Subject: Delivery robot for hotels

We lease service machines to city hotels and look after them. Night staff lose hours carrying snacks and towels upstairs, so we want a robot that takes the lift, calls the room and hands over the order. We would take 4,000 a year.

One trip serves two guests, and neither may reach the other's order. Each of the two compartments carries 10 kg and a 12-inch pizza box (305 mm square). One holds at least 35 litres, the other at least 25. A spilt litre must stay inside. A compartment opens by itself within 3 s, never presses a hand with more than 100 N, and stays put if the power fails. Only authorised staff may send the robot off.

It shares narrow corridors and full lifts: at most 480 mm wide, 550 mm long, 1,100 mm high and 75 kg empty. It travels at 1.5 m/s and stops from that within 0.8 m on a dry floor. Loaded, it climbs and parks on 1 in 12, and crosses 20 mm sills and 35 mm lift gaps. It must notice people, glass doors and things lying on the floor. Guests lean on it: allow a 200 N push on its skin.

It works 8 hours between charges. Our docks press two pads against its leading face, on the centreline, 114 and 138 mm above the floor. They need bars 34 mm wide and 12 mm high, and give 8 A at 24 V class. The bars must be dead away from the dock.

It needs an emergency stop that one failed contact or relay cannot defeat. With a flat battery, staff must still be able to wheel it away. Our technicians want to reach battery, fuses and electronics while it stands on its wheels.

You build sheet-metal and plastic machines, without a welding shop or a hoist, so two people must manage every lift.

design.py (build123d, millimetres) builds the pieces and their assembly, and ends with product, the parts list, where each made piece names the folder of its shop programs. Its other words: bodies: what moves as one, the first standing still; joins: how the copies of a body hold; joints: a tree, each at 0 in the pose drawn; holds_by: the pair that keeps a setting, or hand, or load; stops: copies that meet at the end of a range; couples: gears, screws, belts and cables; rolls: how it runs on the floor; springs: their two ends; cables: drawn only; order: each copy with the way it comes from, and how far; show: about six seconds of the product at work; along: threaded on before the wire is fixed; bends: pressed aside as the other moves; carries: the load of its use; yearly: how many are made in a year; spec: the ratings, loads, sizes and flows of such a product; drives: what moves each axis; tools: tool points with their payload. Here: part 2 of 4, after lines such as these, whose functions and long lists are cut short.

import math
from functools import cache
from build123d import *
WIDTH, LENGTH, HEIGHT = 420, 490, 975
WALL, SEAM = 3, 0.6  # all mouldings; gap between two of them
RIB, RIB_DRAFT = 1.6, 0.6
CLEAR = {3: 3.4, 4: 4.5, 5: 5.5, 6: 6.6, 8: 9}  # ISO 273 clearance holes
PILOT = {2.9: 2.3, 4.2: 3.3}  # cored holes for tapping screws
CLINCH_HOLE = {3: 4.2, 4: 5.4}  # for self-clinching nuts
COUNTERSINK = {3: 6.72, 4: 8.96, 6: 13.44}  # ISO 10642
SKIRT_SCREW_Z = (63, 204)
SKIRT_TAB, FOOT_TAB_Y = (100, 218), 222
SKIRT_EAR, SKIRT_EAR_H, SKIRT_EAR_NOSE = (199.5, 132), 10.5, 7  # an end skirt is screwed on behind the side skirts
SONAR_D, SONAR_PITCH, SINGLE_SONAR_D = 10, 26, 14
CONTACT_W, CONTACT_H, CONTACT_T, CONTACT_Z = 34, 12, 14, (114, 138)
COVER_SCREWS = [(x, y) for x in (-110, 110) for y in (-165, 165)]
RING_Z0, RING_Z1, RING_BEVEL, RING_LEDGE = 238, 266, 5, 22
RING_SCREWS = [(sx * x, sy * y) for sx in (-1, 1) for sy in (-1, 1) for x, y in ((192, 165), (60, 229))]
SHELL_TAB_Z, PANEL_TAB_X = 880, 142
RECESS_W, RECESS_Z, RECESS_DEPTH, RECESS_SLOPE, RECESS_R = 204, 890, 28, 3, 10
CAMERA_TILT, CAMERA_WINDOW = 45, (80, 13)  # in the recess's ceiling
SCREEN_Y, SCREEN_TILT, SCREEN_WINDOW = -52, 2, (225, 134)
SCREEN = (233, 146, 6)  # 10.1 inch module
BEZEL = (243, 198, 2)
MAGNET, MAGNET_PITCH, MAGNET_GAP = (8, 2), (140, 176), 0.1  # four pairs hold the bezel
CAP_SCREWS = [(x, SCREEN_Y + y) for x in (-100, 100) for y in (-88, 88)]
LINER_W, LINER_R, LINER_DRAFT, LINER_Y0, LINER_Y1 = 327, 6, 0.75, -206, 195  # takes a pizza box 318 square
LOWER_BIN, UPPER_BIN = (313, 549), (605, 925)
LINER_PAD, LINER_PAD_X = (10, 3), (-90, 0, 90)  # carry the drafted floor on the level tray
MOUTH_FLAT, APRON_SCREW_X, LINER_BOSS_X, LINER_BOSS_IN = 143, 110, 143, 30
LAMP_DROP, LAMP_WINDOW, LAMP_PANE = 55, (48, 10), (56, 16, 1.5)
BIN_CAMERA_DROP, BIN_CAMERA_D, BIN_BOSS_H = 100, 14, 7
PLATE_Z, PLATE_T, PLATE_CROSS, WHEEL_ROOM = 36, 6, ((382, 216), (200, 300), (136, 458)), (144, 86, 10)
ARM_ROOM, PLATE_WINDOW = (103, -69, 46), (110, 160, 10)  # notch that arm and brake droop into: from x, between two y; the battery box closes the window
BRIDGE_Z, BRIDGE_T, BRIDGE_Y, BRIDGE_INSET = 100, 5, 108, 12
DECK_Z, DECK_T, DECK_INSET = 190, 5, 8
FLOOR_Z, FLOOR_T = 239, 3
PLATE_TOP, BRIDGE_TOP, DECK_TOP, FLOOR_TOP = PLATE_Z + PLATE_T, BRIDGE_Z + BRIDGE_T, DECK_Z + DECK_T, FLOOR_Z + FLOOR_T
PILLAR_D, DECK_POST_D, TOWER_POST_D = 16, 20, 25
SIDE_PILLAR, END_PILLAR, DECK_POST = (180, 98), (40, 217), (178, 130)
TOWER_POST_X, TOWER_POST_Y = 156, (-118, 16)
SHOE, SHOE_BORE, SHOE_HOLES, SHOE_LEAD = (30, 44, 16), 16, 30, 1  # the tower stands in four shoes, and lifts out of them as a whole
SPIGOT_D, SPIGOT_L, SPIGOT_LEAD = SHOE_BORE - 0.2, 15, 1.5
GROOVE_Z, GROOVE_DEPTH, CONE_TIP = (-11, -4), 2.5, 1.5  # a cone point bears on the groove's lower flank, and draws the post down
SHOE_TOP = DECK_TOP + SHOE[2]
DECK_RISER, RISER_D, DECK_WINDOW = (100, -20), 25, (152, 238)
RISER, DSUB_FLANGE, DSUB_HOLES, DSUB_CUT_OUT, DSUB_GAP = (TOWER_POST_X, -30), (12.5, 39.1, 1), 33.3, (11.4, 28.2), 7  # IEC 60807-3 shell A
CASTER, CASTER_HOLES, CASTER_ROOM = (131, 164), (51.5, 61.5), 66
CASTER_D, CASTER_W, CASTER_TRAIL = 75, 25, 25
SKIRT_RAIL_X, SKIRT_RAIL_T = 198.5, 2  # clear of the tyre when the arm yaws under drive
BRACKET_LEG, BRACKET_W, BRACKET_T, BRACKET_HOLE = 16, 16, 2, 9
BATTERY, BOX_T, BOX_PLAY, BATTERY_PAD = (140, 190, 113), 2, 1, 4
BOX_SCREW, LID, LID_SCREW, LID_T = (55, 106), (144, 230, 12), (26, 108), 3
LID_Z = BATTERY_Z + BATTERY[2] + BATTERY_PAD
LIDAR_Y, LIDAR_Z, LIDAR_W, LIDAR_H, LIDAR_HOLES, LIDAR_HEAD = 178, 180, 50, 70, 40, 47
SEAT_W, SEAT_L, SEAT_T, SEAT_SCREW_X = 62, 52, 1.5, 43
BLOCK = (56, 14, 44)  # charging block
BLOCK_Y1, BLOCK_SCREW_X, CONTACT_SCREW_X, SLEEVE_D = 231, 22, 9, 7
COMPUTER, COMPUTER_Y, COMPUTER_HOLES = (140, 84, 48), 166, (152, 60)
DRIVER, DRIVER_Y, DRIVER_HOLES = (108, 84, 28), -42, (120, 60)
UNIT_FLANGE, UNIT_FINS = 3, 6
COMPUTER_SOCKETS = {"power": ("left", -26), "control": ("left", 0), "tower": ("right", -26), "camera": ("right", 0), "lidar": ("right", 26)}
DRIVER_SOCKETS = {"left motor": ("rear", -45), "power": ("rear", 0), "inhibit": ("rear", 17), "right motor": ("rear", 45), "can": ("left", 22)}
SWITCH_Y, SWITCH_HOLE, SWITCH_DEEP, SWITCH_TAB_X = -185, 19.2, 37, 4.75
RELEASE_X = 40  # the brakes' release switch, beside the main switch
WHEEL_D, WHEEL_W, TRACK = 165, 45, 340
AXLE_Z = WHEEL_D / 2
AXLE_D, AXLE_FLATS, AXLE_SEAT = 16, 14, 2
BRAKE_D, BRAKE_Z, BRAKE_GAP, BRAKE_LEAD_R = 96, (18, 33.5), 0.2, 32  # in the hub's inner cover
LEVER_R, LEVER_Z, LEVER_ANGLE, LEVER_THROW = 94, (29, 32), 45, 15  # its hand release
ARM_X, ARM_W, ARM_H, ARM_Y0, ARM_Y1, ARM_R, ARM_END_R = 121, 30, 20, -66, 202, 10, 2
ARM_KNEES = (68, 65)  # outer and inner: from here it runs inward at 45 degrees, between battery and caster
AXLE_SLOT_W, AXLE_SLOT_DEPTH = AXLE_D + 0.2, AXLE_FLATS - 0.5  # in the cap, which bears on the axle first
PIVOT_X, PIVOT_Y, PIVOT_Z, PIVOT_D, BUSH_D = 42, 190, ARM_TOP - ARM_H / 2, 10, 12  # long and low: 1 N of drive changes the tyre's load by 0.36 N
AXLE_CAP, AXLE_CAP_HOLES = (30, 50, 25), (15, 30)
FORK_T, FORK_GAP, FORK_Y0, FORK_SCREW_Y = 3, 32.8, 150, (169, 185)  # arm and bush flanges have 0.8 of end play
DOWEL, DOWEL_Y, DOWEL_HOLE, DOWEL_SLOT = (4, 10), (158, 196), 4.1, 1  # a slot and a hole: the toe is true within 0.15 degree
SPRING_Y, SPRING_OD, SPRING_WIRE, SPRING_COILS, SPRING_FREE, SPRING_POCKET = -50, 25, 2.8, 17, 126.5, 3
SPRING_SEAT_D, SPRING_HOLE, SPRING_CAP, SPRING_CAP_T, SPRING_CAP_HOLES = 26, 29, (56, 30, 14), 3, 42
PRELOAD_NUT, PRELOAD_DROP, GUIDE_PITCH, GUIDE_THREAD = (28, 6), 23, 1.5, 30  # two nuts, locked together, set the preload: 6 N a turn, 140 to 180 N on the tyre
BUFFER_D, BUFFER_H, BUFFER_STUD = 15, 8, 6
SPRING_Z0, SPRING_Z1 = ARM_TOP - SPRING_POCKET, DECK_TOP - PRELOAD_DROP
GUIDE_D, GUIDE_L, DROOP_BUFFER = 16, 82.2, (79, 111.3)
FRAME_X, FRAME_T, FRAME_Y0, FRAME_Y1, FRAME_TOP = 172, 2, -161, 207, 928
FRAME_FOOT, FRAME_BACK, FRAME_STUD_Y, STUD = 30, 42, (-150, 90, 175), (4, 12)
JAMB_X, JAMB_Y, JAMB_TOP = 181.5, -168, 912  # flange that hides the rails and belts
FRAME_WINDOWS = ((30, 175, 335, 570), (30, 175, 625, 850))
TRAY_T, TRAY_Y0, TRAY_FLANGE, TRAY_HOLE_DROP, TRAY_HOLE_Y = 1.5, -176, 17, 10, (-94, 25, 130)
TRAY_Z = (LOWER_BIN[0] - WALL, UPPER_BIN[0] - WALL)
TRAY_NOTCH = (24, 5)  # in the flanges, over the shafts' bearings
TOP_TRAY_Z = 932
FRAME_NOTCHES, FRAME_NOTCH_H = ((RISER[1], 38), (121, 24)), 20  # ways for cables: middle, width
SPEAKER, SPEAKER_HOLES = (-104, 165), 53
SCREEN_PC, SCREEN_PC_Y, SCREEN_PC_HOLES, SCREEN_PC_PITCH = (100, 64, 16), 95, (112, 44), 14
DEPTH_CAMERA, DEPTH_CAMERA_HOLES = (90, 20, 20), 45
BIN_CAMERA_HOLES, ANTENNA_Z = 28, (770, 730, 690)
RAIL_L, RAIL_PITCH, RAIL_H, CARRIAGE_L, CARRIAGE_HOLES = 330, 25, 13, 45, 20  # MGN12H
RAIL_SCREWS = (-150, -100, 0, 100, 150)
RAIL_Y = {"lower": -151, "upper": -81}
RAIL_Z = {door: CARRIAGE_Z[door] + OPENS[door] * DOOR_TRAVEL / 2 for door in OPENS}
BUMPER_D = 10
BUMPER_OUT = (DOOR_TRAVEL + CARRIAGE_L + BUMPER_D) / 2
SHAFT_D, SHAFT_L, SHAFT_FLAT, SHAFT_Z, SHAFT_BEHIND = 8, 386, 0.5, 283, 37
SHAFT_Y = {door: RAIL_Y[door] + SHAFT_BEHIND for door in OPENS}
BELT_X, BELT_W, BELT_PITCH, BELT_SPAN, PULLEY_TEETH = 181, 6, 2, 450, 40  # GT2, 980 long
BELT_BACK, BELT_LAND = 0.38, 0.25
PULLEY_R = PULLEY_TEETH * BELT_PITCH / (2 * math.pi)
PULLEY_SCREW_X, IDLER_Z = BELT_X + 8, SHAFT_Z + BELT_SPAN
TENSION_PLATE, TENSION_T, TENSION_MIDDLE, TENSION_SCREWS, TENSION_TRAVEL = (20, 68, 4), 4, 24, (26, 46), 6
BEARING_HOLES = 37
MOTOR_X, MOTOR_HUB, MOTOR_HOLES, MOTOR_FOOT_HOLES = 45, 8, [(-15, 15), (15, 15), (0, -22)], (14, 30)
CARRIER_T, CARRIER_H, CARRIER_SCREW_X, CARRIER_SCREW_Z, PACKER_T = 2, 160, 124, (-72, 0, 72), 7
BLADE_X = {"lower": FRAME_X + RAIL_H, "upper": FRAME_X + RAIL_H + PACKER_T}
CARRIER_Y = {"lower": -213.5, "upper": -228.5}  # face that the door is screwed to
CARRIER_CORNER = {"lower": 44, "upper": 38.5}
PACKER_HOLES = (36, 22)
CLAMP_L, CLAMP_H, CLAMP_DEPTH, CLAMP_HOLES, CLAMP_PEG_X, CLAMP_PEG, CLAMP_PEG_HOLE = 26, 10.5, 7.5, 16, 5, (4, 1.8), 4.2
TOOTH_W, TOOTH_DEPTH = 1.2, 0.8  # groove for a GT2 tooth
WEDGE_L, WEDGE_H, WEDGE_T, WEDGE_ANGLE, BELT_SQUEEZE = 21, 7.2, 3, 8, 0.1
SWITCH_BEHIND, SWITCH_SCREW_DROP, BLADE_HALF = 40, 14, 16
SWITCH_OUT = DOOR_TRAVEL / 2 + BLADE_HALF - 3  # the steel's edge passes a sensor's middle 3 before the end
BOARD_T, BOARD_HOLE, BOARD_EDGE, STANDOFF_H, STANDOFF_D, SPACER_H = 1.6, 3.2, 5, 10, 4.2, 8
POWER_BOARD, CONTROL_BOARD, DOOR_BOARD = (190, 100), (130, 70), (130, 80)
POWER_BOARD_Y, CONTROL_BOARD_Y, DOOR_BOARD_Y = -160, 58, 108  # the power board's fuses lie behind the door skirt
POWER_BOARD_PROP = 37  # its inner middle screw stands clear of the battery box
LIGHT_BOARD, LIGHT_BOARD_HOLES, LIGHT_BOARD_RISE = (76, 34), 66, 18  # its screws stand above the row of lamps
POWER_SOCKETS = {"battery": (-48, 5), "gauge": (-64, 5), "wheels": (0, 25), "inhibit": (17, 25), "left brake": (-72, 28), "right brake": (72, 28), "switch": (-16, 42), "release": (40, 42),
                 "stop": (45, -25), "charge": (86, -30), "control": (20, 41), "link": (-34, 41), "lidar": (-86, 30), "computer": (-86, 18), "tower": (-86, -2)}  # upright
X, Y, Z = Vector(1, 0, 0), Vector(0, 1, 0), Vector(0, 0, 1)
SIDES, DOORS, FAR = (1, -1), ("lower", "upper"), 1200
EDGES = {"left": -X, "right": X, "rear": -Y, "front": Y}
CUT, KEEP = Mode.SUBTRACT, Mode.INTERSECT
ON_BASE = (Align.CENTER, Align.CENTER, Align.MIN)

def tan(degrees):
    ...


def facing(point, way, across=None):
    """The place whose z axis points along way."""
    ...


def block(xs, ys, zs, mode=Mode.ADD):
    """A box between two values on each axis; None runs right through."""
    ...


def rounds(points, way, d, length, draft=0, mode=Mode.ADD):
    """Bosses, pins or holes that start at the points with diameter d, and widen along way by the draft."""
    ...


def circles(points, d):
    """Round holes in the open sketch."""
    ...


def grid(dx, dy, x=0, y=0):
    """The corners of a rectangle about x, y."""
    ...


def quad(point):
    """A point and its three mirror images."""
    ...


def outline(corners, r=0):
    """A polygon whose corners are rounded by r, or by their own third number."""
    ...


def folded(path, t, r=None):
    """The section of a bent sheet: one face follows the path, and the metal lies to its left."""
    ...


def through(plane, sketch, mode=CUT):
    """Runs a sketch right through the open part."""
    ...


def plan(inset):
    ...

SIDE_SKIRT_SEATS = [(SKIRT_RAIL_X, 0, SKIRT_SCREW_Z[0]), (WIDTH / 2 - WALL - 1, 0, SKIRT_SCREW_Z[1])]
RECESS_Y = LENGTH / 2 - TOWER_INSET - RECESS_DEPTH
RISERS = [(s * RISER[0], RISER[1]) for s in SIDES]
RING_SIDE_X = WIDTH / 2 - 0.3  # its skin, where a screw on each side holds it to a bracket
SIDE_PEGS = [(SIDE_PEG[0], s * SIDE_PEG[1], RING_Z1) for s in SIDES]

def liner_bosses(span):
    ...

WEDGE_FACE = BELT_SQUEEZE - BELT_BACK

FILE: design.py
def wedge_back(z):
    """Where the wedge's slope lies at a depth."""
    return WEDGE_FACE - WEDGE_T - z * tan(WEDGE_ANGLE), z


def make_belt_clamp():
    """The belt goes in edgewise, with 13 teeth at full depth in the jaw. A wedge behind it presses them home, and a peg locates the clamp."""
    bosses, jaw, back = [(CLAMP_PEG_X, s * CLAMP_HOLES / 2, 0) for s in SIDES], 3.5, -6
    with BuildPart() as clamp:
        with BuildSketch(Plane.XY.offset(-CLAMP_DEPTH)):
            with Locations(((back + CLAMP_PEG_X + 3) / 2, 0)):
                RectangleRounded(CLAMP_PEG_X + 4 - back, CLAMP_L + 2, 1)
        extrude(amount=CLAMP_DEPTH - CLAMP_H, taper=-1)
        with BuildSketch():
            with Locations(((jaw + back) / 2, 0)):
                Rectangle(jaw - back, CLAMP_L)
        extrude(amount=-CLAMP_DEPTH, taper=-1)
        rounds(bosses, -Z, 6, CLAMP_DEPTH, 1)
        rounds(bosses, -Z, PILOT[2.9], CLAMP_H, -RIB_DRAFT, CUT)
        rounds([(CLAMP_PEG_X, 0, 0)], -Z, CLAMP_PEG[0], CLAMP_DEPTH, 1)
        rounds([(CLAMP_PEG_X, 0, 0)], Z, *CLAMP_PEG, -3)
        with BuildSketch():
            with Locations((BELT_LAND, 0)):
                Rectangle(BELT_LAND + BELT_BACK + TOOTH_DEPTH, 2 * CLAMP_L, align=(Align.MAX, Align.CENTER))
                with GridLocations(0, BELT_PITCH, 1, CLAMP_L // BELT_PITCH):
                    SlotOverall(2 * TOOTH_DEPTH, TOOTH_W)
        extrude(amount=-CLAMP_DEPTH, mode=CUT)
        for z, play in ((0, 0.6), (-CLAMP_DEPTH, 0.3)):  # the wedge's pocket
            with BuildSketch(Plane.XY.offset(z)):
                Rectangle(-wedge_back(z)[0], WEDGE_L + play, align=(Align.MAX, Align.CENTER))
        loft(ruled=True, mode=CUT)
    return clamp.part


def make_belt_wedge():
    """Pressed in flush, it locks itself and squeezes the belt; the carrier then covers it."""
    lead = 0.5
    with BuildPart() as wedge:
        extrude(Plane.XZ * outline([(WEDGE_FACE, 0), wedge_back(0), wedge_back(-WEDGE_H), (WEDGE_FACE - lead, -WEDGE_H), (WEDGE_FACE, lead - WEDGE_H)]), WEDGE_L / 2, both=True)
    return wedge.part


# ---------------------------------------------------------------- chassis

PILLARS, DECK_POSTS = quad(SIDE_PILLAR) + quad(END_PILLAR), quad(DECK_POST)
TOWER_POSTS = [(s * TOWER_POST_X, y) for s in SIDES for y in TOWER_POST_Y]
FORK_SCREWS = [(s * PIVOT_X, y) for s in SIDES for y in FORK_SCREW_Y]
FORK_DOWELS = [(s * PIVOT_X, y) for s in SIDES for y in DOWEL_Y]
SHOE_SCREWS = [(x, y + s * SHOE_HOLES / 2) for x, y in TOWER_POSTS for s in SIDES]
RISER_SCREWS = [(x, y + s * DSUB_HOLES / 2) for x, y in RISERS for s in SIDES]
DECK_RISERS = [(s * DECK_RISER[0], DECK_RISER[1]) for s in SIDES]
SPRINGS, DROOP_BUFFERS = [(s * ARM_X, SPRING_Y) for s in SIDES], quad(DROOP_BUFFER)[:2]
SPRING_CAP_SCREWS = [(x + s * SPRING_CAP_HOLES / 2, y) for x, y in SPRINGS for s in SIDES]
COMPUTER_SCREWS, DRIVER_SCREWS = grid(*COMPUTER_HOLES, 0, COMPUTER_Y), grid(*DRIVER_HOLES, 0, DRIVER_Y)
CASTER_SCREWS = [hole for s in SIDES for hole in grid(*CASTER_HOLES, s * CASTER[0], CASTER[1])]
BLOCK_SCREWS = [(s * BLOCK_SCREW_X, BLOCK_Y1 - BLOCK[1] / 2) for s in SIDES]
DECK_BRACKET_SCREWS = [(s * (SIDE_SKIRT_SEATS[1][0] - BRACKET_HOLE), 0) for s in SIDES] + quad((SKIRT_EAR[0] - BRACKET_HOLE, SKIRT_EAR[1]))
RING_BRACKET_X = RING_SIDE_X - WALL - 0.2
RING_BRACKET_SCREWS = [(s * (RING_BRACKET_X - BRACKET_HOLE), 0) for s in SIDES]
BOX_SCREWS, LID_SCREWS = quad(BOX_SCREW), quad(LID_SCREW)
BATTERY_LEAD = Vector(POWER_SOCKETS["battery"][0], -BATTERY[1] / 2, 128)
SEAT_SCREWS = [(s * SEAT_SCREW_X, LIDAR_Y + y) for s in SIDES for y in (-16, 16)]


def board_holes(size, y=0):
    return grid(size[0] - 2 * BOARD_EDGE, size[1] - 2 * BOARD_EDGE, 0, y)


POWER_BOARD_HOLES = board_holes(POWER_BOARD) + [(0, POWER_BOARD_PROP), (0, BOARD_EDGE - POWER_BOARD[1] / 2)]
BRIDGE_SPACERS, LID_SPACERS = [(x, POWER_BOARD_Y + y) for x, y in POWER_BOARD_HOLES], board_holes(CONTROL_BOARD, CONTROL_BOARD_Y)
FLOOR_STANDOFFS = board_holes(DOOR_BOARD, DOOR_BOARD_Y)


def make_bottom_plate(reamed=True):
    with BuildPart() as plate:
        with BuildSketch() as flat:
            for size in PLATE_CROSS:
                Rectangle(*size)
            circles(quad(CASTER), 2 * CASTER_ROOM)
            with Locations(*[(s * WIDTH / 2, 0) for s in SIDES]):
                Rectangle(WIDTH - 2 * WHEEL_ROOM[0], 2 * WHEEL_ROOM[1], mode=CUT)
            with Locations(*[(s * WIDTH / 2, sum(ARM_ROOM[1:]) / 2) for s in SIDES]):
                Rectangle(WIDTH - 2 * ARM_ROOM[0], ARM_ROOM[2] - ARM_ROOM[1], mode=CUT)
            radii = dict.fromkeys(quad(WHEEL_ROOM), WHEEL_ROOM[2])
            for x, y in [(round(corner.X, 3), round(corner.Y, 3)) for corner in flat.vertices()]:
                fillet(flat.vertices().sort_by_distance((x, y, 0))[0], radii.get((x, y), 2))
            RectangleRounded(*PLATE_WINDOW, mode=CUT)
            circles(PILLARS, CLEAR[6])
            circles(FORK_SCREWS, 6)
            circles(BOX_SCREWS, 5)
            circles(DROOP_BUFFERS + [(0, s * FOOT_TAB_Y) for s in SIDES], 4)
            circles([(x, SWITCH_Y) for x in (0, RELEASE_X)], SWITCH_HOLE)
            if reamed:
                circles(FORK_DOWELS, DOWEL[0])
        extrude(amount=PLATE_T)
    return plate.part


def make_caster_bridge():
    ear_x, ear_y = SIDE_PILLAR[0] - 12, SIDE_PILLAR[1] - 10
    with BuildPart() as bridge:
        with BuildSketch() as flat:
            add(plan(BRIDGE_INSET))
            half = [(ear_x - 20, BRIDGE_Y, 8), (ear_x, ear_y, 8), (WIDTH, ear_y), (WIDTH, LENGTH)]
            add(outline(half + [(-x, *rest) for x, *rest in half[::-1]]), mode=KEEP)
            fillet([corner for corner in flat.vertices().group_by(Axis.Y)[0] if abs(corner.X) > SIDE_PILLAR[0]], 5)
            circles([point for point in PILLARS + DECK_POSTS if point[1] > 0], CLEAR[6])
            circles(CASTER_SCREWS, CLEAR[8])
            circles(COMPUTER_SCREWS, 4)
            circles([(-x, -y) for x, y in BRIDGE_SPACERS], CLEAR[3])
            circles(BLOCK_SCREWS, CLEAR[4])
        extrude(amount=BRIDGE_T)
    return bridge.part


def make_deck(countersunk=True):
    with BuildPart() as deck:
        with BuildSketch():
            add(plan(DECK_INSET))
            RectangleRounded(*DECK_WINDOW, 15, mode=CUT)  # the battery and its lid lift out through it
            with Locations((0, LIDAR_Y)):
                RectangleRounded(LIDAR_W + 6, LIDAR_W + 6, 3, mode=CUT)
            with Locations((0, -LENGTH / 2)):
                RectangleRounded(56, 96, 5, mode=CUT)  # for the rear sonar
            circles(DECK_POSTS, CLEAR[6])
            circles(SPRINGS, SPRING_HOLE)
            circles(DECK_RISERS, RISER_D)
            circles(RISER_SCREWS, 3)
            circles(COVER_SCREWS + SEAT_SCREWS + DECK_BRACKET_SCREWS + SPRING_CAP_SCREWS + quad(SKIRT_TAB), 4)
        extrude(amount=DECK_T)
        if countersunk:  # the tyres rise to just under these screws
            with Locations(*[facing((x, y, 0), -Z) for x, y in SHOE_SCREWS]):
                CounterSinkHole(CLEAR[6] / 2, COUNTERSINK[6] / 2, counter_sink_angle=90)
    return deck.part


PITCH = {3: 0.5, 4: 0.7, 5: 0.8, 6: 1, 8: 1.25}  # ISO 261 coarse threads
EDGE_BREAK = 0.5


def drilled_depth(thread, depth):
    return depth + 3 * PITCH[thread]


def tapped(points, way, thread, depth):
    """Blind tapped holes, with the core hole that runs on below the thread."""
    rounds(points, way, thread, depth, mode=CUT)
    rounds(points, way, round(thread - PITCH[thread], 1), drilled_depth(thread, depth), mode=CUT)


# diameter, length, thread and its depth at each end
PILLAR_SIZE = (PILLAR_D, BRIDGE_Z - PLATE_TOP, 6, 14)
DECK_POST_SIZE = (DECK_POST_D, DECK_Z - BRIDGE_TOP, 6, 14)
GUIDE_SIZE = (GUIDE_D, GUIDE_L, 4, 11)
TOWER_POST_L, TOWER_POST_THREAD = FLOOR_Z - SHOE_TOP, (6, 14)


def post(d, length, thread, depth):
    with BuildPart() as bar:
        Cylinder(d / 2, length, align=ON_BASE)
        chamfer(bar.edges().filter_by(GeomType.CIRCLE), EDGE_BREAK)
        tapped([(0, 0, 0)], Z, thread, depth)
        tapped([(0, 0, length)], -Z, thread, depth)
    return bar.part


def make_pillar():
    return post(*PILLAR_SIZE)


def make_deck_post():
    return post(*DECK_POST_SIZE)


def make_tower_post():
    """Stays on the tower. Its shoulder stands on a shoe, and its grooved spigot takes the shoe's set screw."""
    r, big, (low, high), top = SPIGOT_D / 2, TOWER_POST_D / 2, GROOVE_Z, TOWER_POST_L
    groove = [(r, low), (r - GROOVE_DEPTH, low + GROOVE_DEPTH), (r - GROOVE_DEPTH, high - GROOVE_DEPTH), (r, high)]
    section = [(0, -SPIGOT_L), (r - SPIGOT_LEAD, -SPIGOT_L), (r, SPIGOT_LEAD - SPIGOT_L), *groove, (r, 0), (big, 0), (big, top - EDGE_BREAK), (big - EDGE_BREAK, top), (0, top)]
    with BuildPart() as bar:
        revolve(Plane.XZ * outline(section), Axis.Z)
        tapped([(0, 0, top)], -Z, *TOWER_POST_THREAD)
    return bar.part


def make_post_shoe():
    with BuildPart() as shoe:
        Box(*SHOE, align=ON_BASE)
        with Locations((0, 0, SHOE[2])):
            CounterSinkHole(SHOE_BORE / 2, SHOE_BORE / 2 + SHOE_LEAD, counter_sink_angle=90)
        rounds([(0, s * SHOE_HOLES / 2, 0) for s in SIDES], Z, 6, SHOE[2], mode=CUT)
        rounds([(0, 0, SHOE[2] / 2)], X, 6, SHOE[0], mode=CUT)
    return shoe.part


def make_spring_guide():
    """Its upper end is threaded outside, for the preload nuts."""
    return post(*GUIDE_SIZE)


FORK_W = FORK_GAP + 2 * FORK_T
PIN_D, PIN_HEAD, PIN_HEAD_T, PIN_L = PIVOT_D - 0.04, 14, 3, FORK_W + 5
CLIP_GROOVE, CLIP_GROOVE_W, CLIP_AT = 8, 1.05, FORK_W + 0.5  # DIN 6799 8


def make_pivot_pin():
    with BuildPart() as pin:
        Cylinder(PIN_D / 2, PIN_L, align=ON_BASE)
        rounds([(0, 0, 0)], -Z, PIN_HEAD, PIN_HEAD_T)
        ends = pin.edges().filter_by(GeomType.CIRCLE).group_by(Axis.Z)
        chamfer(ends[0] + ends[-1], EDGE_BREAK)
        with BuildSketch(Plane.XY.offset(CLIP_AT)):
            Circle(PIN_HEAD / 2)
            Circle(CLIP_GROOVE / 2, mode=CUT)
        extrude(amount=CLIP_GROOVE_W, mode=CUT)
    return pin.part


FORK_RISE, FORK_NOSE = PIVOT_Z - PLATE_TOP, 13
FORK_Y1 = PIVOT_Y + FORK_NOSE
FORK_CHEEK = [(FORK_Y0, -1), (FORK_Y1, -1), *[(PIVOT_Y + s * FORK_NOSE, FORK_RISE + FORK_NOSE, 12) for s in SIDES], (FORK_Y0, 16, 5)]


def make_pivot_fork():
    half = FORK_W / 2
    with BuildPart() as fork:
        through(Plane.XZ, folded([(-half, 2 * FORK_RISE), (-half, 0), (half, 0), (half, 2 * FORK_RISE)], FORK_T), Mode.ADD)
        through(Plane.YZ, outline(FORK_CHEEK), KEEP)
        rounds([(-half, PIVOT_Y, FORK_RISE)], X, PIVOT_D, FORK_W, mode=CUT)
        rounds([(0, y, 0) for y in FORK_SCREW_Y], Z, CLEAR[6], FORK_T, mode=CUT)
        with BuildSketch():
            with Locations((0, DOWEL_Y[0])):
                SlotCenterToCenter(DOWEL_SLOT, DOWEL_HOLE, 90)
            with Locations((0, DOWEL_Y[1])):
                Circle(DOWEL_HOLE / 2)
        extrude(amount=FORK_T, mode=CUT)
    return fork.part


CAP_THREAD, AXLE_CAP_Z, AXLE_SEAT_L = (5, 16), AXLE_Z + AXLE_FLATS / 2 - AXLE_SLOT_DEPTH, AXLE_CAP[1] + 0.4
ARM_CRANK, BOSS_STOCK = ARM_X - PIVOT_X, 0.5


def arm_blank(stock=0):
    """The arm as it is cut from plate. stock: what is left on the two faces of the pivot's boss."""
    half, (outer, inner) = ARM_W / 2, ARM_KNEES
    flanks = [[(ARM_X + s * half, ARM_Y0, ARM_END_R), (ARM_X + s * half, knee, ARM_R), (PIVOT_X + s * (half + stock), knee + ARM_CRANK - s * stock, ARM_R), (PIVOT_X + s * (half + stock), ARM_Y1, ARM_END_R)] for s, knee in zip(SIDES, (outer, inner))]
    with BuildPart() as blank:
        extrude(outline(flanks[0] + flanks[1][::-1]), ARM_H / 2, both=True)
    return blank.part


def make_swing_arm():
    """Both faces are alike: turned over, it serves the left side."""
    with BuildPart() as arm:
        add(arm_blank())
        with Locations(*[facing((PIVOT_X + s * ARM_W / 2, PIVOT_Y, 0), X * s) for s in SIDES]):
            CounterSinkHole(BUSH_D / 2, BUSH_D / 2 + EDGE_BREAK, ARM_W, 90)  # H7 for the bushes
        for s in SIDES:
            block(None, (-AXLE_SEAT_L / 2, AXLE_SEAT_L / 2), (s * (ARM_H / 2 - AXLE_SEAT), s * ARM_H), CUT)  # takes the axle's flat, and locates the cap
            rounds([(ARM_X, SPRING_Y, s * ARM_H / 2)], Z * -s, SPRING_SEAT_D, SPRING_POCKET, mode=CUT)
        rounds([(x, y, -ARM_H / 2) for x, y in grid(*AXLE_CAP_HOLES, ARM_X)], Z, CLEAR[5], ARM_H, mode=CUT)
    return arm.part


def make_axle_cap():
    with BuildPart() as cap:
        Box(*AXLE_CAP, align=ON_BASE)
        block(None, (-AXLE_SLOT_W / 2, AXLE_SLOT_W / 2), (0, AXLE_SLOT_DEPTH), CUT)
        tapped([(x, y, 0) for x, y in grid(*AXLE_CAP_HOLES)], Z, *CAP_THREAD)
    return cap.part


def make_spring_cap():
    """Closes the deck's hole over a spring, and carries its guide."""
    with BuildPart() as cap:
        with BuildSketch():
            RectangleRounded(*SPRING_CAP)
            circles([(k * SPRING_CAP_HOLES / 2, 0) for k in (-1, 0, 1)], CLEAR[4])
        extrude(amount=SPRING_CAP_T)
    return cap.part


def make_spring():
    with BuildPart() as spring:
        Cylinder(SPRING_OD / 2, SPRING_Z1 - SPRING_Z0, align=ON_BASE)
        Hole(SPRING_OD / 2 - SPRING_WIRE)
    return spring.part


def make_skirt_rail():
    """Spans the wheel's opening, guards the tyre and takes the side skirt's lower screw."""
    (x, y), t, screw_z = SIDE_PILLAR, SKIRT_RAIL_T, SKIRT_SCREW_Z[0] - PLATE_Z
    with BuildPart() as rail:
        extrude(Plane.XZ * folded([(x - 10, -t), (SKIRT_RAIL_X, -t), (SKIRT_RAIL_X, screw_z + 9)], t), y + 10, both=True)
        block(None, (10 - y, y - 10), (-t, 8), CUT)
        rounds([(x, s * y, 0) for s in SIDES], -Z, CLEAR[6], t, mode=CUT)
        rounds([(SKIRT_RAIL_X, 0, screw_z)], -X, CLINCH_HOLE[4], t, mode=CUT)
    return rail.part


def make_shell_bracket():
    with BuildPart() as bracket:
        extrude(Plane.YZ * folded([(-BRACKET_LEG, 0), (0, 0), (0, BRACKET_LEG)], BRACKET_T), BRACKET_W / 2, both=True)
        rounds([(0, -BRACKET_HOLE, 0)], Z, CLEAR[4], BRACKET_T, mode=CUT)
        rounds([(0, 0, BRACKET_HOLE)], -Y, CLINCH_HOLE[4], BRACKET_T, mode=CUT)
    return bracket.part


BOX_X, BOX_Y = (size / 2 + BOX_PLAY + BOX_T for size in BATTERY[:2])
BOX_SIDE_H, BOX_END_W, BOX_EAR = 85, 72, 18


def make_battery_box():
    """Open at the top and at its corners, where the leads leave; the end walls' flanges carry the lid."""
    height, end, reach = LID_Z - PLATE_TOP - BOX_T, BOX_Y - 2 * BOX_T - 0.5, LID[1] / 2
    with BuildPart() as box:
        extrude(Plane.XZ * folded([(-BOX_X, BOX_SIDE_H), (-BOX_X, 0), (BOX_X, 0), (BOX_X, BOX_SIDE_H)], BOX_T), end, both=True)
        extrude(Plane.YZ * folded([(-reach, height), (-BOX_Y, height), (-BOX_Y, 0), (BOX_Y, 0), (BOX_Y, height), (reach, height)], BOX_T), BOX_END_W / 2, both=True)
        with BuildSketch():
            with GridLocations(2 * BOX_SCREW[0], 0, 2, 1):
                RectangleRounded(BOX_EAR, 2 * BOX_SCREW[1] + BOX_EAR, 6)
            circles(BOX_SCREWS, CLEAR[5])
        extrude(amount=BOX_T)
        rounds([(x, y, height) for x, y in LID_SCREWS], Z, CLINCH_HOLE[4], BOX_T, mode=CUT)
    return box.part


def make_battery_lid():
    """Holds the battery down through its pad, and carries wheel driver and control board."""
    with BuildPart() as lid:
        with BuildSketch():
            RectangleRounded(*LID)
            circles(LID_SCREWS, CLEAR[4])
            circles(LID_SPACERS, CLEAR[3])
            circles(DRIVER_SCREWS, CLINCH_HOLE[4])
        extrude(amount=LID_T)
    return lid.part


PAD, PAD_T = (100, 160, 8), 6  # foam: outline and corner; the battery squeezes it by a third


def make_battery_pad():
    with BuildPart() as pad:
        with BuildSketch():
            RectangleRounded(*PAD)
        extrude(amount=PAD_T)
    return pad.part


def make_lidar_seat():
    half, rise, reach = SEAT_W / 2, DECK_Z - SEAT_T - LIDAR_Z, SEAT_SCREW_X + 8
    with BuildPart() as seat:
        extrude(Plane.XZ * folded([(-reach, rise), (-half, rise), (-half, -SEAT_T), (half, -SEAT_T), (half, rise), (reach, rise)], SEAT_T), SEAT_L / 2, both=True)
        rounds([(x, y, 0) for x, y in grid(LIDAR_HOLES, LIDAR_HOLES)], -Z, CLEAR[3], SEAT_T, mode=CUT)
        rounds([(x, y - LIDAR_Y, rise) for x, y in SEAT_SCREWS], Z, CLEAR[4], SEAT_T, mode=CUT)
    return seat.part

BLOCK_THREAD, CONTACT_THREAD = (4, 12.5), (4, 7.5)
BLOCK_HOLES = [((s * CONTACT_SCREW_X, BLOCK[1] / 2, z - BRIDGE_TOP), d) for s, d in zip(SIDES, (SLEEVE_D + 0.2, CLEAR[4])) for z in CONTACT_Z]


def make_charging_block():
    with BuildPart() as holder:
        Box(*BLOCK, align=ON_BASE)
        for at, d in BLOCK_HOLES:
            rounds([at], -Y, d, BLOCK[1], mode=CUT)
        tapped([(x, 0, 0) for x, _ in BLOCK_SCREWS], Z, *BLOCK_THREAD)
    return holder.part


def make_charging_contact():
    with BuildPart() as contact:
        with BuildSketch():
            SlotOverall(CONTACT_W, CONTACT_H)
        extrude(amount=-CONTACT_T)
        tapped([(s * CONTACT_SCREW_X, 0, 0) for s in SIDES], -Z, *CONTACT_THREAD)
    return contact.part


# ---------------------------------------------------------------- tower frame and door gear

MOTOR_AT = {"lower": Vector(-MOTOR_X, SHAFT_Y["lower"], SHAFT_Z), "upper": Vector(MOTOR_X, SHAFT_Y["upper"], SHAFT_Z)}
MOTOR_FEET = {door: [(at.X + MOTOR_FOOT_HOLES[0], at.Y + s * MOTOR_FOOT_HOLES[1] / 2) for s in SIDES] for door, at in MOTOR_AT.items()}
GEARBOX_W = 33
MOTOR_SCREW_X = {door: at.X - GEARBOX_W - MOTOR_HUB / 2 - 1 for door, at in MOTOR_AT.items()}
FLOOR_STUDS = [(s * TOWER_POST_X, y) for s in SIDES for y in FRAME_STUD_Y] + MOTOR_FEET["lower"] + MOTOR_FEET["upper"]
END_SWITCHES = [(RAIL_Y[door] + SWITCH_BEHIND, RAIL_Z[door] + s * SWITCH_OUT) for door in DOORS for s in SIDES]
SWITCH_HOLES = [(y, z - SWITCH_SCREW_DROP) for y, z in END_SWITCHES]
BUMPERS = [(RAIL_Y[door], RAIL_Z[door] + s * BUMPER_OUT) for door in DOORS for s in SIDES]
RAIL_HOLES = [(RAIL_Y[door], RAIL_Z[door] + z) for door in DOORS for z in RAIL_SCREWS]
BEARING_SCREWS = [(SHAFT_Y[door] + s * BEARING_HOLES / 2, SHAFT_Z) for door in DOORS for s in SIDES]
TENSION_HOLES = [(SHAFT_Y[door], IDLER_Z + z) for door in DOORS for z in TENSION_SCREWS]
TRAY_HOLES = [[(y, z - TRAY_HOLE_DROP) for y in TRAY_HOLE_Y] for z in (*TRAY_Z, TOP_TRAY_Z)]
FRAME_NUTS = BUMPERS + TENSION_HOLES + TRAY_HOLES[2] + [(y, SHELL_TAB_Z - BRACKET_HOLE) for _, y, _ in SIDE_PEGS]
CAMERA_WAY = Y.rotate(Axis.X, -CAMERA_TILT)
CAMERA_PLANE = Plane(Vector(0, RECESS_Y + 13, RECESS_Z + 13) - CAMERA_WAY * (WALL + 0.3), x_dir=-X, z_dir=CAMERA_WAY)
CAMERA_SCREWS = [CAMERA_PLANE.from_local_coords((s * DEPTH_CAMERA_HOLES / 2, DEPTH_CAMERA[1] / 2 + TRAY_T, -DEPTH_CAMERA[2] / 2)) for s in SIDES]


def make_tower_floor(drilled=True):
    with BuildPart() as floor:
        with BuildSketch():
            add(plan(WALL + 1))
            circles(TOWER_POSTS, CLEAR[6])
            circles(RING_SCREWS, CLEAR[4])
            circles(FLOOR_STUDS, STUD[0])
            circles(FLOOR_STANDOFFS, STANDOFF_D)
            with Locations(*RISERS):
                RectangleRounded(*DSUB_CUT_OUT, 3.5, mode=CUT)
            if drilled:
                circles(RING_BRACKET_SCREWS, 4)
            circles([(0, LIDAR_Y)], LIDAR_HEAD + 3)
            circles(grid(SPEAKER_HOLES, SPEAKER_HOLES, *SPEAKER) + RISER_SCREWS, 3)
            with Locations(SPEAKER):  # the sound leaves through the lidar slot
                with GridLocations(0, 9, 1, 5):
                    SlotOverall(42, 5, mode=CUT)
        extrude(amount=FLOOR_T)
    return floor.part


@cache
def make_right_frame():
    heel = LINER_Y1  # below the waist ring's ledge the frame ends here
    with BuildPart() as frame:
        extrude(Plane.XZ.offset(-heel) * folded([(FRAME_X - FRAME_FOOT, FLOOR_TOP), (FRAME_X, FLOOR_TOP), (FRAME_X, FRAME_TOP)], FRAME_T), heel - FRAME_Y0, dir=-Y)
        extrude(Plane.XY.offset(FRAME_TOP) * folded([(FRAME_X, heel), (FRAME_X, FRAME_Y1), (FRAME_X - FRAME_BACK, FRAME_Y1)], FRAME_T), FRAME_TOP - RING_Z1 - 10, dir=-Z)
        extrude(Plane.XY.offset(JAMB_TOP) * folded([(FRAME_X - FRAME_T, FRAME_Y0), (FRAME_X - FRAME_T, JAMB_Y), (JAMB_X, JAMB_Y)], FRAME_T), JAMB_TOP - RING_Z1 - 10, dir=-Z)
        for y, width in FRAME_NOTCHES:
            block(None, (y - width / 2, y + width / 2), (FLOOR_TOP, FLOOR_TOP + FRAME_NOTCH_H), CUT)
        with BuildSketch(Plane.YZ.offset(FRAME_X)):
            for y0, y1, z0, z1 in FRAME_WINDOWS:
                with Locations(((y0 + y1) / 2, (z0 + z1) / 2)):
                    RectangleRounded(y1 - y0, z1 - z0, 25)
            for holes, d in ((RAIL_HOLES + SWITCH_HOLES, CLINCH_HOLE[3]), (FRAME_NUTS + BEARING_SCREWS, CLINCH_HOLE[4]), (TRAY_HOLES[0] + TRAY_HOLES[1], CLEAR[4])):
                with Locations(*holes):
                    Circle(d / 2)
            for y in SHAFT_Y.values():
                with Locations((y, SHAFT_Z)):
                    Circle(SHAFT_D / 2 + 2)
                with Locations((y, IDLER_Z)):
                    SlotCenterToCenter(TENSION_TRAVEL, 10, 90)  # for the idler's nut
        extrude(amount=-FRAME_T, mode=CUT)
        rounds([(TOWER_POST_X, y, FLOOR_TOP) for y in TOWER_POST_Y], Z, CLEAR[6], FRAME_T, mode=CUT)
        rounds([(TOWER_POST_X, y, FLOOR_TOP) for y in FRAME_STUD_Y], Z, CLEAR[4], FRAME_T, mode=CUT)
        rounds(liner_bosses(LOWER_BIN)[:2] + liner_bosses(UPPER_BIN)[:2], Y, CLEAR[4], FRAME_T, mode=CUT)
        rounds([(PANEL_TAB_X, FRAME_Y1, SHELL_TAB_Z - BRACKET_HOLE)], -Y, CLINCH_HOLE[4], FRAME_T, mode=CUT)
    return frame.part


def make_left_frame():
    with BuildPart() as frame:
        add(make_right_frame())
        mirror(about=Plane.YZ, mode=Mode.REPLACE)
    return frame.part


def flanged_tray(half):
    """A tray with both sides folded down, and the holes that fix it to the frames."""
    with BuildPart() as tray:
        extrude(Plane.XZ.offset(-LINER_Y1) * folded([(half, -TRAY_FLANGE), (half, 0), (-half, 0), (-half, -TRAY_FLANGE)], TRAY_T), LINER_Y1 - TRAY_Y0, dir=-Y)
        rounds([(-half, y, -TRAY_HOLE_DROP) for y in TRAY_HOLE_Y], X, CLINCH_HOLE[4] if half < FRAME_X else CLEAR[4], 2 * half, mode=CUT)
    return tray.part


def make_tray():
    front, nose = LINER_Y0 + WALL, MOUTH_FLAT - 8
    with BuildPart() as tray:
        add(flanged_tray(FRAME_X - FRAME_T))
        extrude(Plane.YZ * folded([(TRAY_Y0, 0), (front, 0), (front, -TRAY_FLANGE)], TRAY_T), nose, both=True)
        rounds([(s * APRON_SCREW_X, front, -TRAY_HOLE_DROP) for s in SIDES], Y, CLINCH_HOLE[4], TRAY_T, mode=CUT)
        for y in SHAFT_Y.values():
            block(None, (y - TRAY_NOTCH[0] / 2, y + TRAY_NOTCH[0] / 2), (-TRAY_FLANGE, TRAY_NOTCH[1] - TRAY_FLANGE), CUT)
    return tray.part


def make_top_tray():
    tip = CAMERA_PLANE.from_local_coords((0, DEPTH_CAMERA[1] / 2 + TRAY_T, -2))
    drop = TOP_TRAY_Z - tip.Z
    with BuildPart() as tray:
        add(flanged_tray(FRAME_X + TRAY_T))
        extrude(Plane.YZ * folded([(tip.Y, -drop), (tip.Y - drop / tan(CAMERA_TILT), 0), (LINER_Y1, 0)], TRAY_T), DEPTH_CAMERA_HOLES / 2 + 10, both=True)
        rounds([point - Z * TOP_TRAY_Z for point in CAMERA_SCREWS], -CAMERA_PLANE.y_dir, CLEAR[3], TRAY_T, mode=CUT)
        rounds([(x, y, 0) for x, y in CAP_SCREWS], -Z, CLINCH_HOLE[4], TRAY_T, mode=CUT)
        rounds([(x, y, 0) for x, y in grid(*SCREEN_PC_HOLES, 0, SCREEN_PC_Y)], -Z, CLINCH_HOLE[3], TRAY_T, mode=CUT)
    return tray.part


def make_screen_bezel():
    with BuildPart() as bezel:
        with BuildSketch():
            RectangleRounded(*BEZEL[:2], 4)
            RectangleRounded(*SCREEN_WINDOW, 2, mode=CUT)
        extrude(amount=BEZEL[2])
    return bezel.part


def make_lamp_pane():
    with BuildPart() as pane:
        with BuildSketch():
            RectangleRounded(*LAMP_PANE[:2], 3)
        extrude(amount=LAMP_PANE[2])
    return pane.part


def make_motor_bracket():
    floor = FLOOR_TOP - SHAFT_Z
    with BuildPart() as bracket:
        extrude(Plane.XZ * folded([(0, 22), (0, floor), (MOTOR_FOOT_HOLES[0] + 9, floor)], FRAME_T), 23, both=True)
        rounds([(0, y, z) for y, z in MOTOR_HOLES], X, CLEAR[4], FRAME_T, mode=CUT)
        rounds([(0, 0, 0)], X, 18, FRAME_T, mode=CUT)
        rounds([(MOTOR_FOOT_HOLES[0], s * MOTOR_FOOT_HOLES[1] / 2, floor) for s in SIDES], Z, CLEAR[4], FRAME_T, mode=CUT)
    return bracket.part


SHAFT_FLATS = [(x - 5, x + 5) for x in (*MOTOR_SCREW_X.values(), -PULLEY_SCREW_X, PULLEY_SCREW_X)]


def make_cross_shaft():
    with BuildPart() as shaft:
        rounds([(-SHAFT_L / 2, 0, 0)], X, SHAFT_D, SHAFT_L)
        chamfer(shaft.edges().filter_by(GeomType.CIRCLE), EDGE_BREAK)
        for span in SHAFT_FLATS:  # for the set screws
            block(span, None, (SHAFT_D / 2 - SHAFT_FLAT, SHAFT_D), CUT)
    return shaft.part


def make_tension_plate():
    with BuildPart() as plate:
        with BuildSketch():
            with Locations((TENSION_MIDDLE, 0)):
                RectangleRounded(*TENSION_PLATE, rotation=90)
            Circle(4 / 2, mode=CUT)
            with Locations(*[(x, 0) for x in TENSION_SCREWS]):
                SlotCenterToCenter(TENSION_TRAVEL, CLEAR[4], mode=CUT)
        extrude(amount=TENSION_T)
    return plate.part


CLAMP_BEHIND = SHAFT_BEHIND - PULLEY_R
PEG_BEHIND = CLAMP_BEHIND + CLAMP_PEG_X
CARRIAGE_SCREWS, CLAMP_SCREWS = grid(CARRIAGE_HOLES, CARRIAGE_HOLES), [(PEG_BEHIND, s * CLAMP_HOLES / 2) for s in SIDES]
BLADE_SCREWS = {"lower": CARRIAGE_SCREWS, "upper": grid(*PACKER_HOLES, PACKER_HOLES[0] / 2)}
BLADE_REACH = SWITCH_BEHIND + 6


def carrier(door):
    """Follows the door's corner, and reaches back through the slot to the carriage, belt clamp and end switches."""
    x, y, corner, rail = BLADE_X[door] + CARRIER_T, CARRIER_Y[door], CARRIER_CORNER[door], RAIL_Y[door]
    with BuildPart() as arm:
        extrude(folded([(CARRIER_SCREW_X - 10, y), (x - corner, y), (x, y + corner), (x, rail + BLADE_REACH)], CARRIER_T), CARRIER_H / 2, both=True)
        for s in SIDES:
            through(Plane.YZ, outline([(RAIL_Y["lower"] - 4, s * (CARRIER_H / 2 + 1)), (rail + 14, s * BLADE_HALF, 4), (0, s * BLADE_HALF), (0, s * CARRIER_H)]))
        rounds([(x, rail + u, v) for u, v in BLADE_SCREWS[door] + CLAMP_SCREWS], -X, CLEAR[3], CARRIER_T, mode=CUT)
        rounds([(CARRIER_SCREW_X, y, z) for z in CARRIER_SCREW_Z], Y, CLEAR[3], CARRIER_T, mode=CUT)
    return arm.part


def make_lower_carrier():
    with BuildPart() as arm:
        add(carrier("lower"))
        with BuildSketch(Plane.YZ):  # slides over the clamp's peg, which stops with the screw holes in line
            with Locations((RAIL_Y["lower"] + BLADE_REACH, 0)):
                SlotCenterToCenter(2 * (BLADE_REACH - PEG_BEHIND), CLAMP_PEG_HOLE)
                Rectangle(CLAMP_PEG_HOLE + 1.5, CLAMP_PEG_HOLE + 1.5, 45)
        extrude(amount=WIDTH, mode=CUT)
    return arm.part


def make_upper_carrier():
    return carrier("upper")


PACKER_ENDS = (-BLADE_HALF, BLADE_REACH)


def make_packer():
    """Sets the upper carrier out past the lower one; it is steel, since the end switches sense it."""
    with BuildPart() as packer:
        block(PACKER_ENDS, (-BLADE_HALF, BLADE_HALF), (0, PACKER_T))
        rounds([(x, y, 0) for x, y in CLAMP_SCREWS], Z, CLEAR[3], PACKER_T, mode=CUT)
        rounds([(PEG_BEHIND, 0, 0)], Z, CLAMP_PEG_HOLE, PACKER_T, mode=CUT)
        rounds([(x, y, 0) for x, y in BLADE_SCREWS["upper"]], Z, 3, PACKER_T, mode=CUT)
        with Locations(*[(x, y, PACKER_T) for x, y in CARRIAGE_SCREWS]):
            CounterSinkHole(CLEAR[3] / 2, COUNTERSINK[3] / 2, counter_sink_angle=90)
    return packer.part


# ---------------------------------------------------------------- circuit boards


def circuit_board(size, holes, y=0):
    with BuildPart() as board:
        with BuildSketch():
            with Locations((0, y)):
                Rectangle(*size)
            circles(holes, BOARD_HOLE)
        extrude(amount=BOARD_T)
    return board.part


def make_power_board():
    return circuit_board(POWER_BOARD, POWER_BOARD_HOLES)


def make_control_board():
    return circuit_board(CONTROL_BOARD, board_holes(CONTROL_BOARD))


def make_door_board():
    return circuit_board(DOOR_BOARD, board_holes(DOOR_BOARD))


def make_light_board():
    return circuit_board(LIGHT_BOARD, [(s * LIGHT_BOARD_HOLES / 2, 0) for s in SIDES], LIGHT_BOARD[1] / 2 - BOARD_EDGE)


# ---------------------------------------------------------------- bought units


def tube(outer, inner, z0, z1, mode=Mode.ADD):
    """A ring about z."""
    with BuildSketch(Plane.XY.offset(z0)) as ring:
        Circle(outer / 2)
        if inner:
            Circle(inner / 2, mode=CUT)
    extrude(ring.sketch, z1 - z0, mode=mode)


DRUM_D, HUB_BEARING, HUB_BEARING_Z = 136, (35, 17, 10), (-17, 14)  # 6003-2RS
AXLE_END = TRACK / 2 - ARM_X + ARM_W / 2


def make_hub_axle():
    neck = AXLE_END - ARM_W
    with BuildPart() as axle:
        tube(AXLE_D, 0, neck, AXLE_END)
        block((-AXLE_FLATS / 2, AXLE_FLATS / 2), None, None, KEEP)
        tube(HUB_BEARING[1], 0, HUB_BEARING_Z[0] + 1, neck)
        tube(22, 0, HUB_BEARING_Z[0] + HUB_BEARING[2], HUB_BEARING_Z[1])
        tube(7, 0, 0, AXLE_END, CUT)  # the lead's way
    return axle.part


def make_hub_stator():
    with BuildPart() as stator:
        with BuildSketch():
            Circle(59.3)
            Circle(36, mode=CUT)
            with PolarLocations(52, 27):
                Rectangle(20, 3, mode=CUT)
        extrude(amount=12, both=True)
        tube(72, 22, 0, 4)
    return stator.part


def make_hub_encoder():
    with BuildPart() as encoder:
        tube(56, 22, 4, 10)
    return encoder.part


def make_hub_bearing():
    with BuildPart() as bearing:
        tube(*HUB_BEARING[:2], 0, HUB_BEARING[2])
    return bearing.part


def make_hub_drum():
    with BuildPart() as drum:
        tube(DRUM_D, 0, -21, HUB_BEARING_Z[0])
        tube(DRUM_D, 126, -21, 17)
        tube(44, HUB_BEARING[0], -21, -8)
    return drum.part


def make_hub_magnets():
    with BuildPart() as magnets:
        tube(126, 120, -12, 12)
    return magnets.part


def make_hub_cover():
    with BuildPart() as cover:
        tube(DRUM_D, BRAKE_D + 3, 17, 21)
        tube(BRAKE_D + 10, BRAKE_D + 3, 13, 21)  # dished for the brake
        tube(BRAKE_D + 10, 40, 13, 16)
        tube(44, HUB_BEARING[0], 13, 25)
        tube(44, 18, HUB_BEARING_Z[1] + HUB_BEARING[2], 26)
    return cover.part


def make_hub_brake_disc():
    with BuildPart() as disc:
        tube(BRAKE_D - 2, 44, 16, BRAKE_Z[0])
    return disc.part


def make_hub_brake():
    with BuildPart() as brake:
        tube(BRAKE_D, 46, BRAKE_Z[0] + BRAKE_GAP, BRAKE_Z[1])
        tube(BRAKE_D, HUB_BEARING[1], 27, BRAKE_Z[1])
        tube(BRAKE_D, BRAKE_D - 8, LEVER_Z[0] - 0.1, LEVER_Z[1] + 0.1, CUT)
        rounds([(BRAKE_LEAD_R, 0, BRAKE_Z[1])], -Z, 4, 3, mode=CUT)
    return brake.part


def make_hub_brake_lever():
    """A cam ring that lifts the armature by hand, and rests in a detent at each end."""
    with BuildPart() as lever:
        tube(BRAKE_D, BRAKE_D - 7.8, *LEVER_Z)
        block((BRAKE_D / 2 - 1, LEVER_R), (-5, 5), LEVER_Z)
        block((LEVER_R - 3, LEVER_R), (-5, 5), (BRAKE_Z[0], LEVER_Z[0]))
    return lever.part


def make_tyre():
    with BuildPart() as tyre:
        Cylinder(WHEEL_D / 2, WHEEL_W)
        fillet(tyre.edges().filter_by(GeomType.CIRCLE), 8)
        Hole(DRUM_D / 2)
        for z in (-8, 0, 8):
            tube(WHEEL_D + 1, WHEEL_D - 4, z - 1, z + 1, CUT)
    return tyre.part


CASTER_T, CASTER_CROWN, CASTER_AXLE_Z = 2.5, -11.5, CASTER_D / 2 - BRIDGE_Z


def make_caster_plate():
    with BuildPart() as plate:
        with BuildSketch():
            RectangleRounded(67, 77, 6)
            circles(grid(*CASTER_HOLES), 8.2)
        extrude(amount=-CASTER_T)
        tube(46, 0, -7, -CASTER_T)  # upper ball race
        tube(10, 0, CASTER_CROWN - 4, -7)  # king pin, riveted under the fork
        tube(15, 0, CASTER_CROWN - 5, CASTER_CROWN - CASTER_T - 0.1)
    return plate.part


def make_caster_fork():
    half, axle = 16 + CASTER_T, (-CASTER_TRAIL, CASTER_AXLE_Z)
    with BuildPart() as fork:
        through(Plane.XZ, folded([(half, -BRIDGE_Z), (half, CASTER_CROWN), (-half, CASTER_CROWN), (-half, -BRIDGE_Z)], CASTER_T), Mode.ADD)
        through(Plane.YZ, outline([(23, 0), (23, -20), (axle[0] + 5, axle[1] - 10, 9), (axle[0] - 13, axle[1] - 10, 9), (-23, -20), (-23, 0)]), KEEP)
        tube(50, 0, CASTER_CROWN, -7.1)  # lower ball race
        tube(10.2, 0, -20, 0, CUT)
        rounds([(-half, *axle)], X, 8, 2 * half)
        for s in SIDES:
            rounds([(s * half, *axle)], X * s, 12, 1.5)
    return fork.part


def make_caster_wheel():
    with BuildPart() as wheel:
        Cylinder(CASTER_D / 2, CASTER_W)
        fillet(wheel.edges().filter_by(GeomType.CIRCLE), 5)
        for s in SIDES:
            tube(52, 0, s * 6, s * CASTER_W, CUT)
        Cylinder(9, 31.6)
        Hole(4.1)
    return wheel.part


def make_bush():
    with BuildPart() as bush:
        tube(BUSH_D, PIVOT_D, -9, 0)
        tube(18, PIVOT_D, 0, 1)
    return bush.part


def make_clip():
    with BuildPart() as clip:
        tube(16, CLIP_GROOVE, 0, 1)
        block((0, 10), (-3.4, 3.4), None, CUT)
    return clip.part


def make_dowel():
    with BuildPart() as dowel:
        tube(DOWEL[0], 0, 0, DOWEL[1])
        chamfer(dowel.edges().filter_by(GeomType.CIRCLE), 0.4)
    return dowel.part


def make_preload_nut():
    with BuildPart() as nut:
        with BuildSketch():
            Circle(PRELOAD_NUT[0] / 2)
            Circle(GUIDE_D / 2, mode=CUT)
            with PolarLocations(PRELOAD_NUT[0] / 2, 4):
                Rectangle(3.6, 4.5, mode=CUT)
        extrude(amount=PRELOAD_NUT[1])
    return nut.part


def make_magnet():
    with BuildPart() as magnet:
        tube(MAGNET[0], 0, 0, MAGNET[1])
    return magnet.part


def rubber_stop(d, height):
    with BuildPart() as stop:
        Cylinder(d / 2, height, align=ON_BASE)
        fillet(stop.edges().sort_by(Axis.Z)[-1], 1)
        tube(4, 0, -BUFFER_STUD, 0)
    return stop.part


def make_arm_buffer():
    return rubber_stop(BUFFER_D, BUFFER_H)


def make_door_bumper():
    return rubber_stop(BUMPER_D, 10)


def make_liner_pad():
    with BuildPart() as pad:
        rounds([(0, 0, 0)], -Z, *LINER_PAD, -15)
    return pad.part


def make_deck_grommet():
    with BuildPart() as grommet:
        tube(RISER_D + 6, 0, DECK_T, DECK_T + 2)
        tube(RISER_D, 0, 0, DECK_T)
        rounds([(0, 0, 0)], -Z, RISER_D + 2, 2, -30)  # lip that pops through the hole
        Hole(RISER_D / 2 - 3)
    return grommet.part


DSUB_SHELL, DSUB_BACK = (7.9, 24.7, 6), (10.7, 26.6, 5)


def d_shape(grow):
    """The keyed outline of a D-sub's shell."""
    w, l = DSUB_SHELL[0] / 2 + grow, DSUB_SHELL[1] / 2 + grow
    return outline([(-w, -l), (w, 2 * w * tan(10) - l), (w, l - 2 * w * tan(10)), (-w, l)], 2.4 + grow)


def d_sub(outside, inside=None):
    """Its flange stands on z = 0 and its shell above; the leads enter from below."""
    w, l, t = DSUB_FLANGE
    with BuildPart() as connector:
        with BuildSketch():
            RectangleRounded(w, l, 1)
            circles([(0, s * DSUB_HOLES / 2) for s in SIDES], BOARD_HOLE)
        extrude(amount=t)
        extrude(Plane.XY.offset(t) * (d_shape(outside) - d_shape(inside) if inside else d_shape(outside)), DSUB_SHELL[2], dir=Z)
        with BuildSketch():
            RectangleRounded(*DSUB_BACK[:2], 3.5)
        extrude(amount=-DSUB_BACK[2])
        block((-4, 4), (-11, 11), (-DSUB_BACK[2], -2), CUT)
    return connector.part


def make_riser_socket():
    return d_sub(0)


def make_riser_plug():
    return d_sub(0.7, 0.2)


def make_battery():
    with BuildPart() as battery:
        Box(*BATTERY, align=ON_BASE)
        fillet(battery.edges(), 4)
        block((-25, 25), (-55, 55), (BATTERY[2] - 8, FAR), CUT)
        block((-10, 10), (-55, 55), (BATTERY[2] - 4.5, BATTERY[2] - 3))  # lifting strap
    return battery.part


def sockets(points, way, across=X, size=(10, 6)):
    """Keyed plug sockets, sunk into a unit's case."""
    with Locations(*[facing(point, way, across) for point in points]):
        Box(*size, 6, mode=CUT)
        with Locations((0, size[1] / 2)):
            Box(3, 2, 6, mode=CUT)


def on_edge(size, edge, along, inside=0):
    """A point in plan on one edge of a case or board."""
    out = EDGES[edge]
    return Vector(out.X * (size[0] / 2 - inside), along) if out.X else Vector(along, out.Y * (size[1] / 2 - inside))


def socket_rise(size):
    return (UNIT_FLANGE + size[2] - UNIT_FINS) / 2


def finned_unit(size, holes, listed):
    """A finned aluminium case on a flange, with sockets in its sides."""
    with BuildPart() as unit:
        Box(*size, align=ON_BASE)
        with Locations((0, 0, size[2])):
            with GridLocations(8, 0, size[0] // 8, 1):
                Box(5, size[1], 2 * UNIT_FINS, mode=CUT)
        for edge, along in listed.values():
            sockets([on_edge(size, edge, along) + Z * socket_rise(size)], EDGES[edge], Z.cross(EDGES[edge]), (12, 9))
        with BuildSketch():
            RectangleRounded(holes[0] + 12, size[1], 3)
            circles(grid(*holes), CLEAR[4])
        extrude(amount=UNIT_FLANGE)
    return unit.part


def make_computer():
    return finned_unit(COMPUTER, COMPUTER_HOLES, COMPUTER_SOCKETS)


def make_wheel_driver():
    return finned_unit(DRIVER, DRIVER_HOLES, DRIVER_SOCKETS)


def make_screen_computer():
    w, l, h = SCREEN_PC
    with BuildPart() as unit:
        Box(w, l, h, align=ON_BASE)
        for s in SIDES:
            sockets([(k * SCREEN_PC_PITCH, s * l / 2, h / 2) for k in range(-3, 4)], Y * s)
        with BuildSketch():
            RectangleRounded(SCREEN_PC_HOLES[0] + 10, l, 3)
            circles(grid(*SCREEN_PC_HOLES), CLEAR[3])
        extrude(amount=2)
    return unit.part


LIDAR_LEADS = [Vector(s * 8, -LIDAR_W / 2, 4) for s in SIDES]  # Ethernet and supply, both fixed


def make_lidar():
    with BuildPart() as lidar:
        with BuildSketch():
            RectangleRounded(LIDAR_W, LIDAR_W, 5)
        extrude(amount=33)
        Cylinder(LIDAR_HEAD / 2, LIDAR_H, align=ON_BASE)
        fillet(lidar.edges().sort_by(Axis.Z)[-1], 4)
        rounds([(x, y, 0) for x, y in grid(LIDAR_HOLES, LIDAR_HOLES)], Z, 3, 6, mode=CUT)
        rounds(LIDAR_LEADS, Y, 5, 3, mode=CUT)
    return lidar.part


def make_depth_camera():
    w, h, deep = DEPTH_CAMERA
    with BuildPart() as camera:
        with BuildSketch():
            RectangleRounded(w, h, 3)
        extrude(amount=-deep)
        rounds([(x, 0, 0) for x in (-27, 0, 27)], -Z, 8, 1, mode=CUT)
        rounds([(s * DEPTH_CAMERA_HOLES / 2, h / 2, -deep / 2) for s in SIDES], -Y, 3, 5, mode=CUT)
        sockets([(-w / 2, 0, -deep / 2)], -X, Y)
    return camera.part


def make_bin_camera():
    with BuildPart() as camera:
        with BuildSketch():
            RectangleRounded(BIN_CAMERA_HOLES + 8, 22, 2)
            circles([(s * BIN_CAMERA_HOLES / 2, 0) for s in SIDES], BOARD_HOLE)
        extrude(amount=-BOARD_T)
        tube(13, 0, 0, BIN_BOSS_H + WALL)
        block((-5, 5), (-11, -5), (-BOARD_T - 4, 0))  # socket
    return camera.part


SONAR_DEEP = 16


def make_sonar_pair():
    with BuildPart() as sonar:
        rounds([(s * SONAR_PITCH / 2, 0, 0) for s in SIDES], -Z, SONAR_D - 0.1, 6)
        block((-20, 20), (-7, 7), (-SONAR_DEEP, -5))
        sockets([(0, 0, -SONAR_DEEP)], -Z)
    return sonar.part


def make_side_sonar():
    with BuildPart() as sonar:
        tube(SINGLE_SONAR_D - 0.1, 0, -SONAR_DEEP, 0)
        tube(SINGLE_SONAR_D + 2, 0, -SONAR_DEEP, -4)
        sockets([(0, 0, -SONAR_DEEP)], -Z)
    return sonar.part


def make_screen():
    with BuildPart() as screen:
        with BuildSketch():
            RectangleRounded(*SCREEN[:2], 4)
        extrude(amount=-SCREEN[2])
        with BuildSketch():
            RectangleRounded(SCREEN_WINDOW[0] - 0.6, SCREEN_WINDOW[1] - 0.6, 2)
        extrude(amount=BEZEL[2] - 0.5)
        block((-20, 20), (20, 30), (-SCREEN[2] - 7, -SCREEN[2]))  # socket
    return screen.part


def make_reader():
    with BuildPart() as reader:
        tube(15, 0, 0, 1)
        tube(12, 0, -12, 0)
    return reader.part


def make_panel_nut(d, flats, height):
    with BuildPart() as nut:
        with BuildSketch():
            RegularPolygon(flats / 2, 6, major_radius=False)
            Circle(d / 2, mode=CUT)
        extrude(amount=-height)
    return nut.part


STOP_RISE, STOP_DEEP, STOP_TRAVEL, STOP_TERMINALS = 39, 47, 5, (26, 10)


def make_stop_body():
    with BuildPart() as body:
        tube(29.5, 0, 0, 11)
        tube(22, 0, -13, 0)
        tube(18.3, 0, 5, 11, CUT)
    return body.part


def make_stop_head():
    with BuildPart() as head:
        tube(30, 0, STOP_RISE - 19, STOP_RISE)
        fillet(head.edges().sort_by(Axis.Z)[-1], 6)
        tube(18, 0, 5 + STOP_TRAVEL, STOP_RISE - 19)
    return head.part


def make_stop_nut():
    with BuildPart() as nut:
        tube(29, 22, -6, 0)
    return nut.part
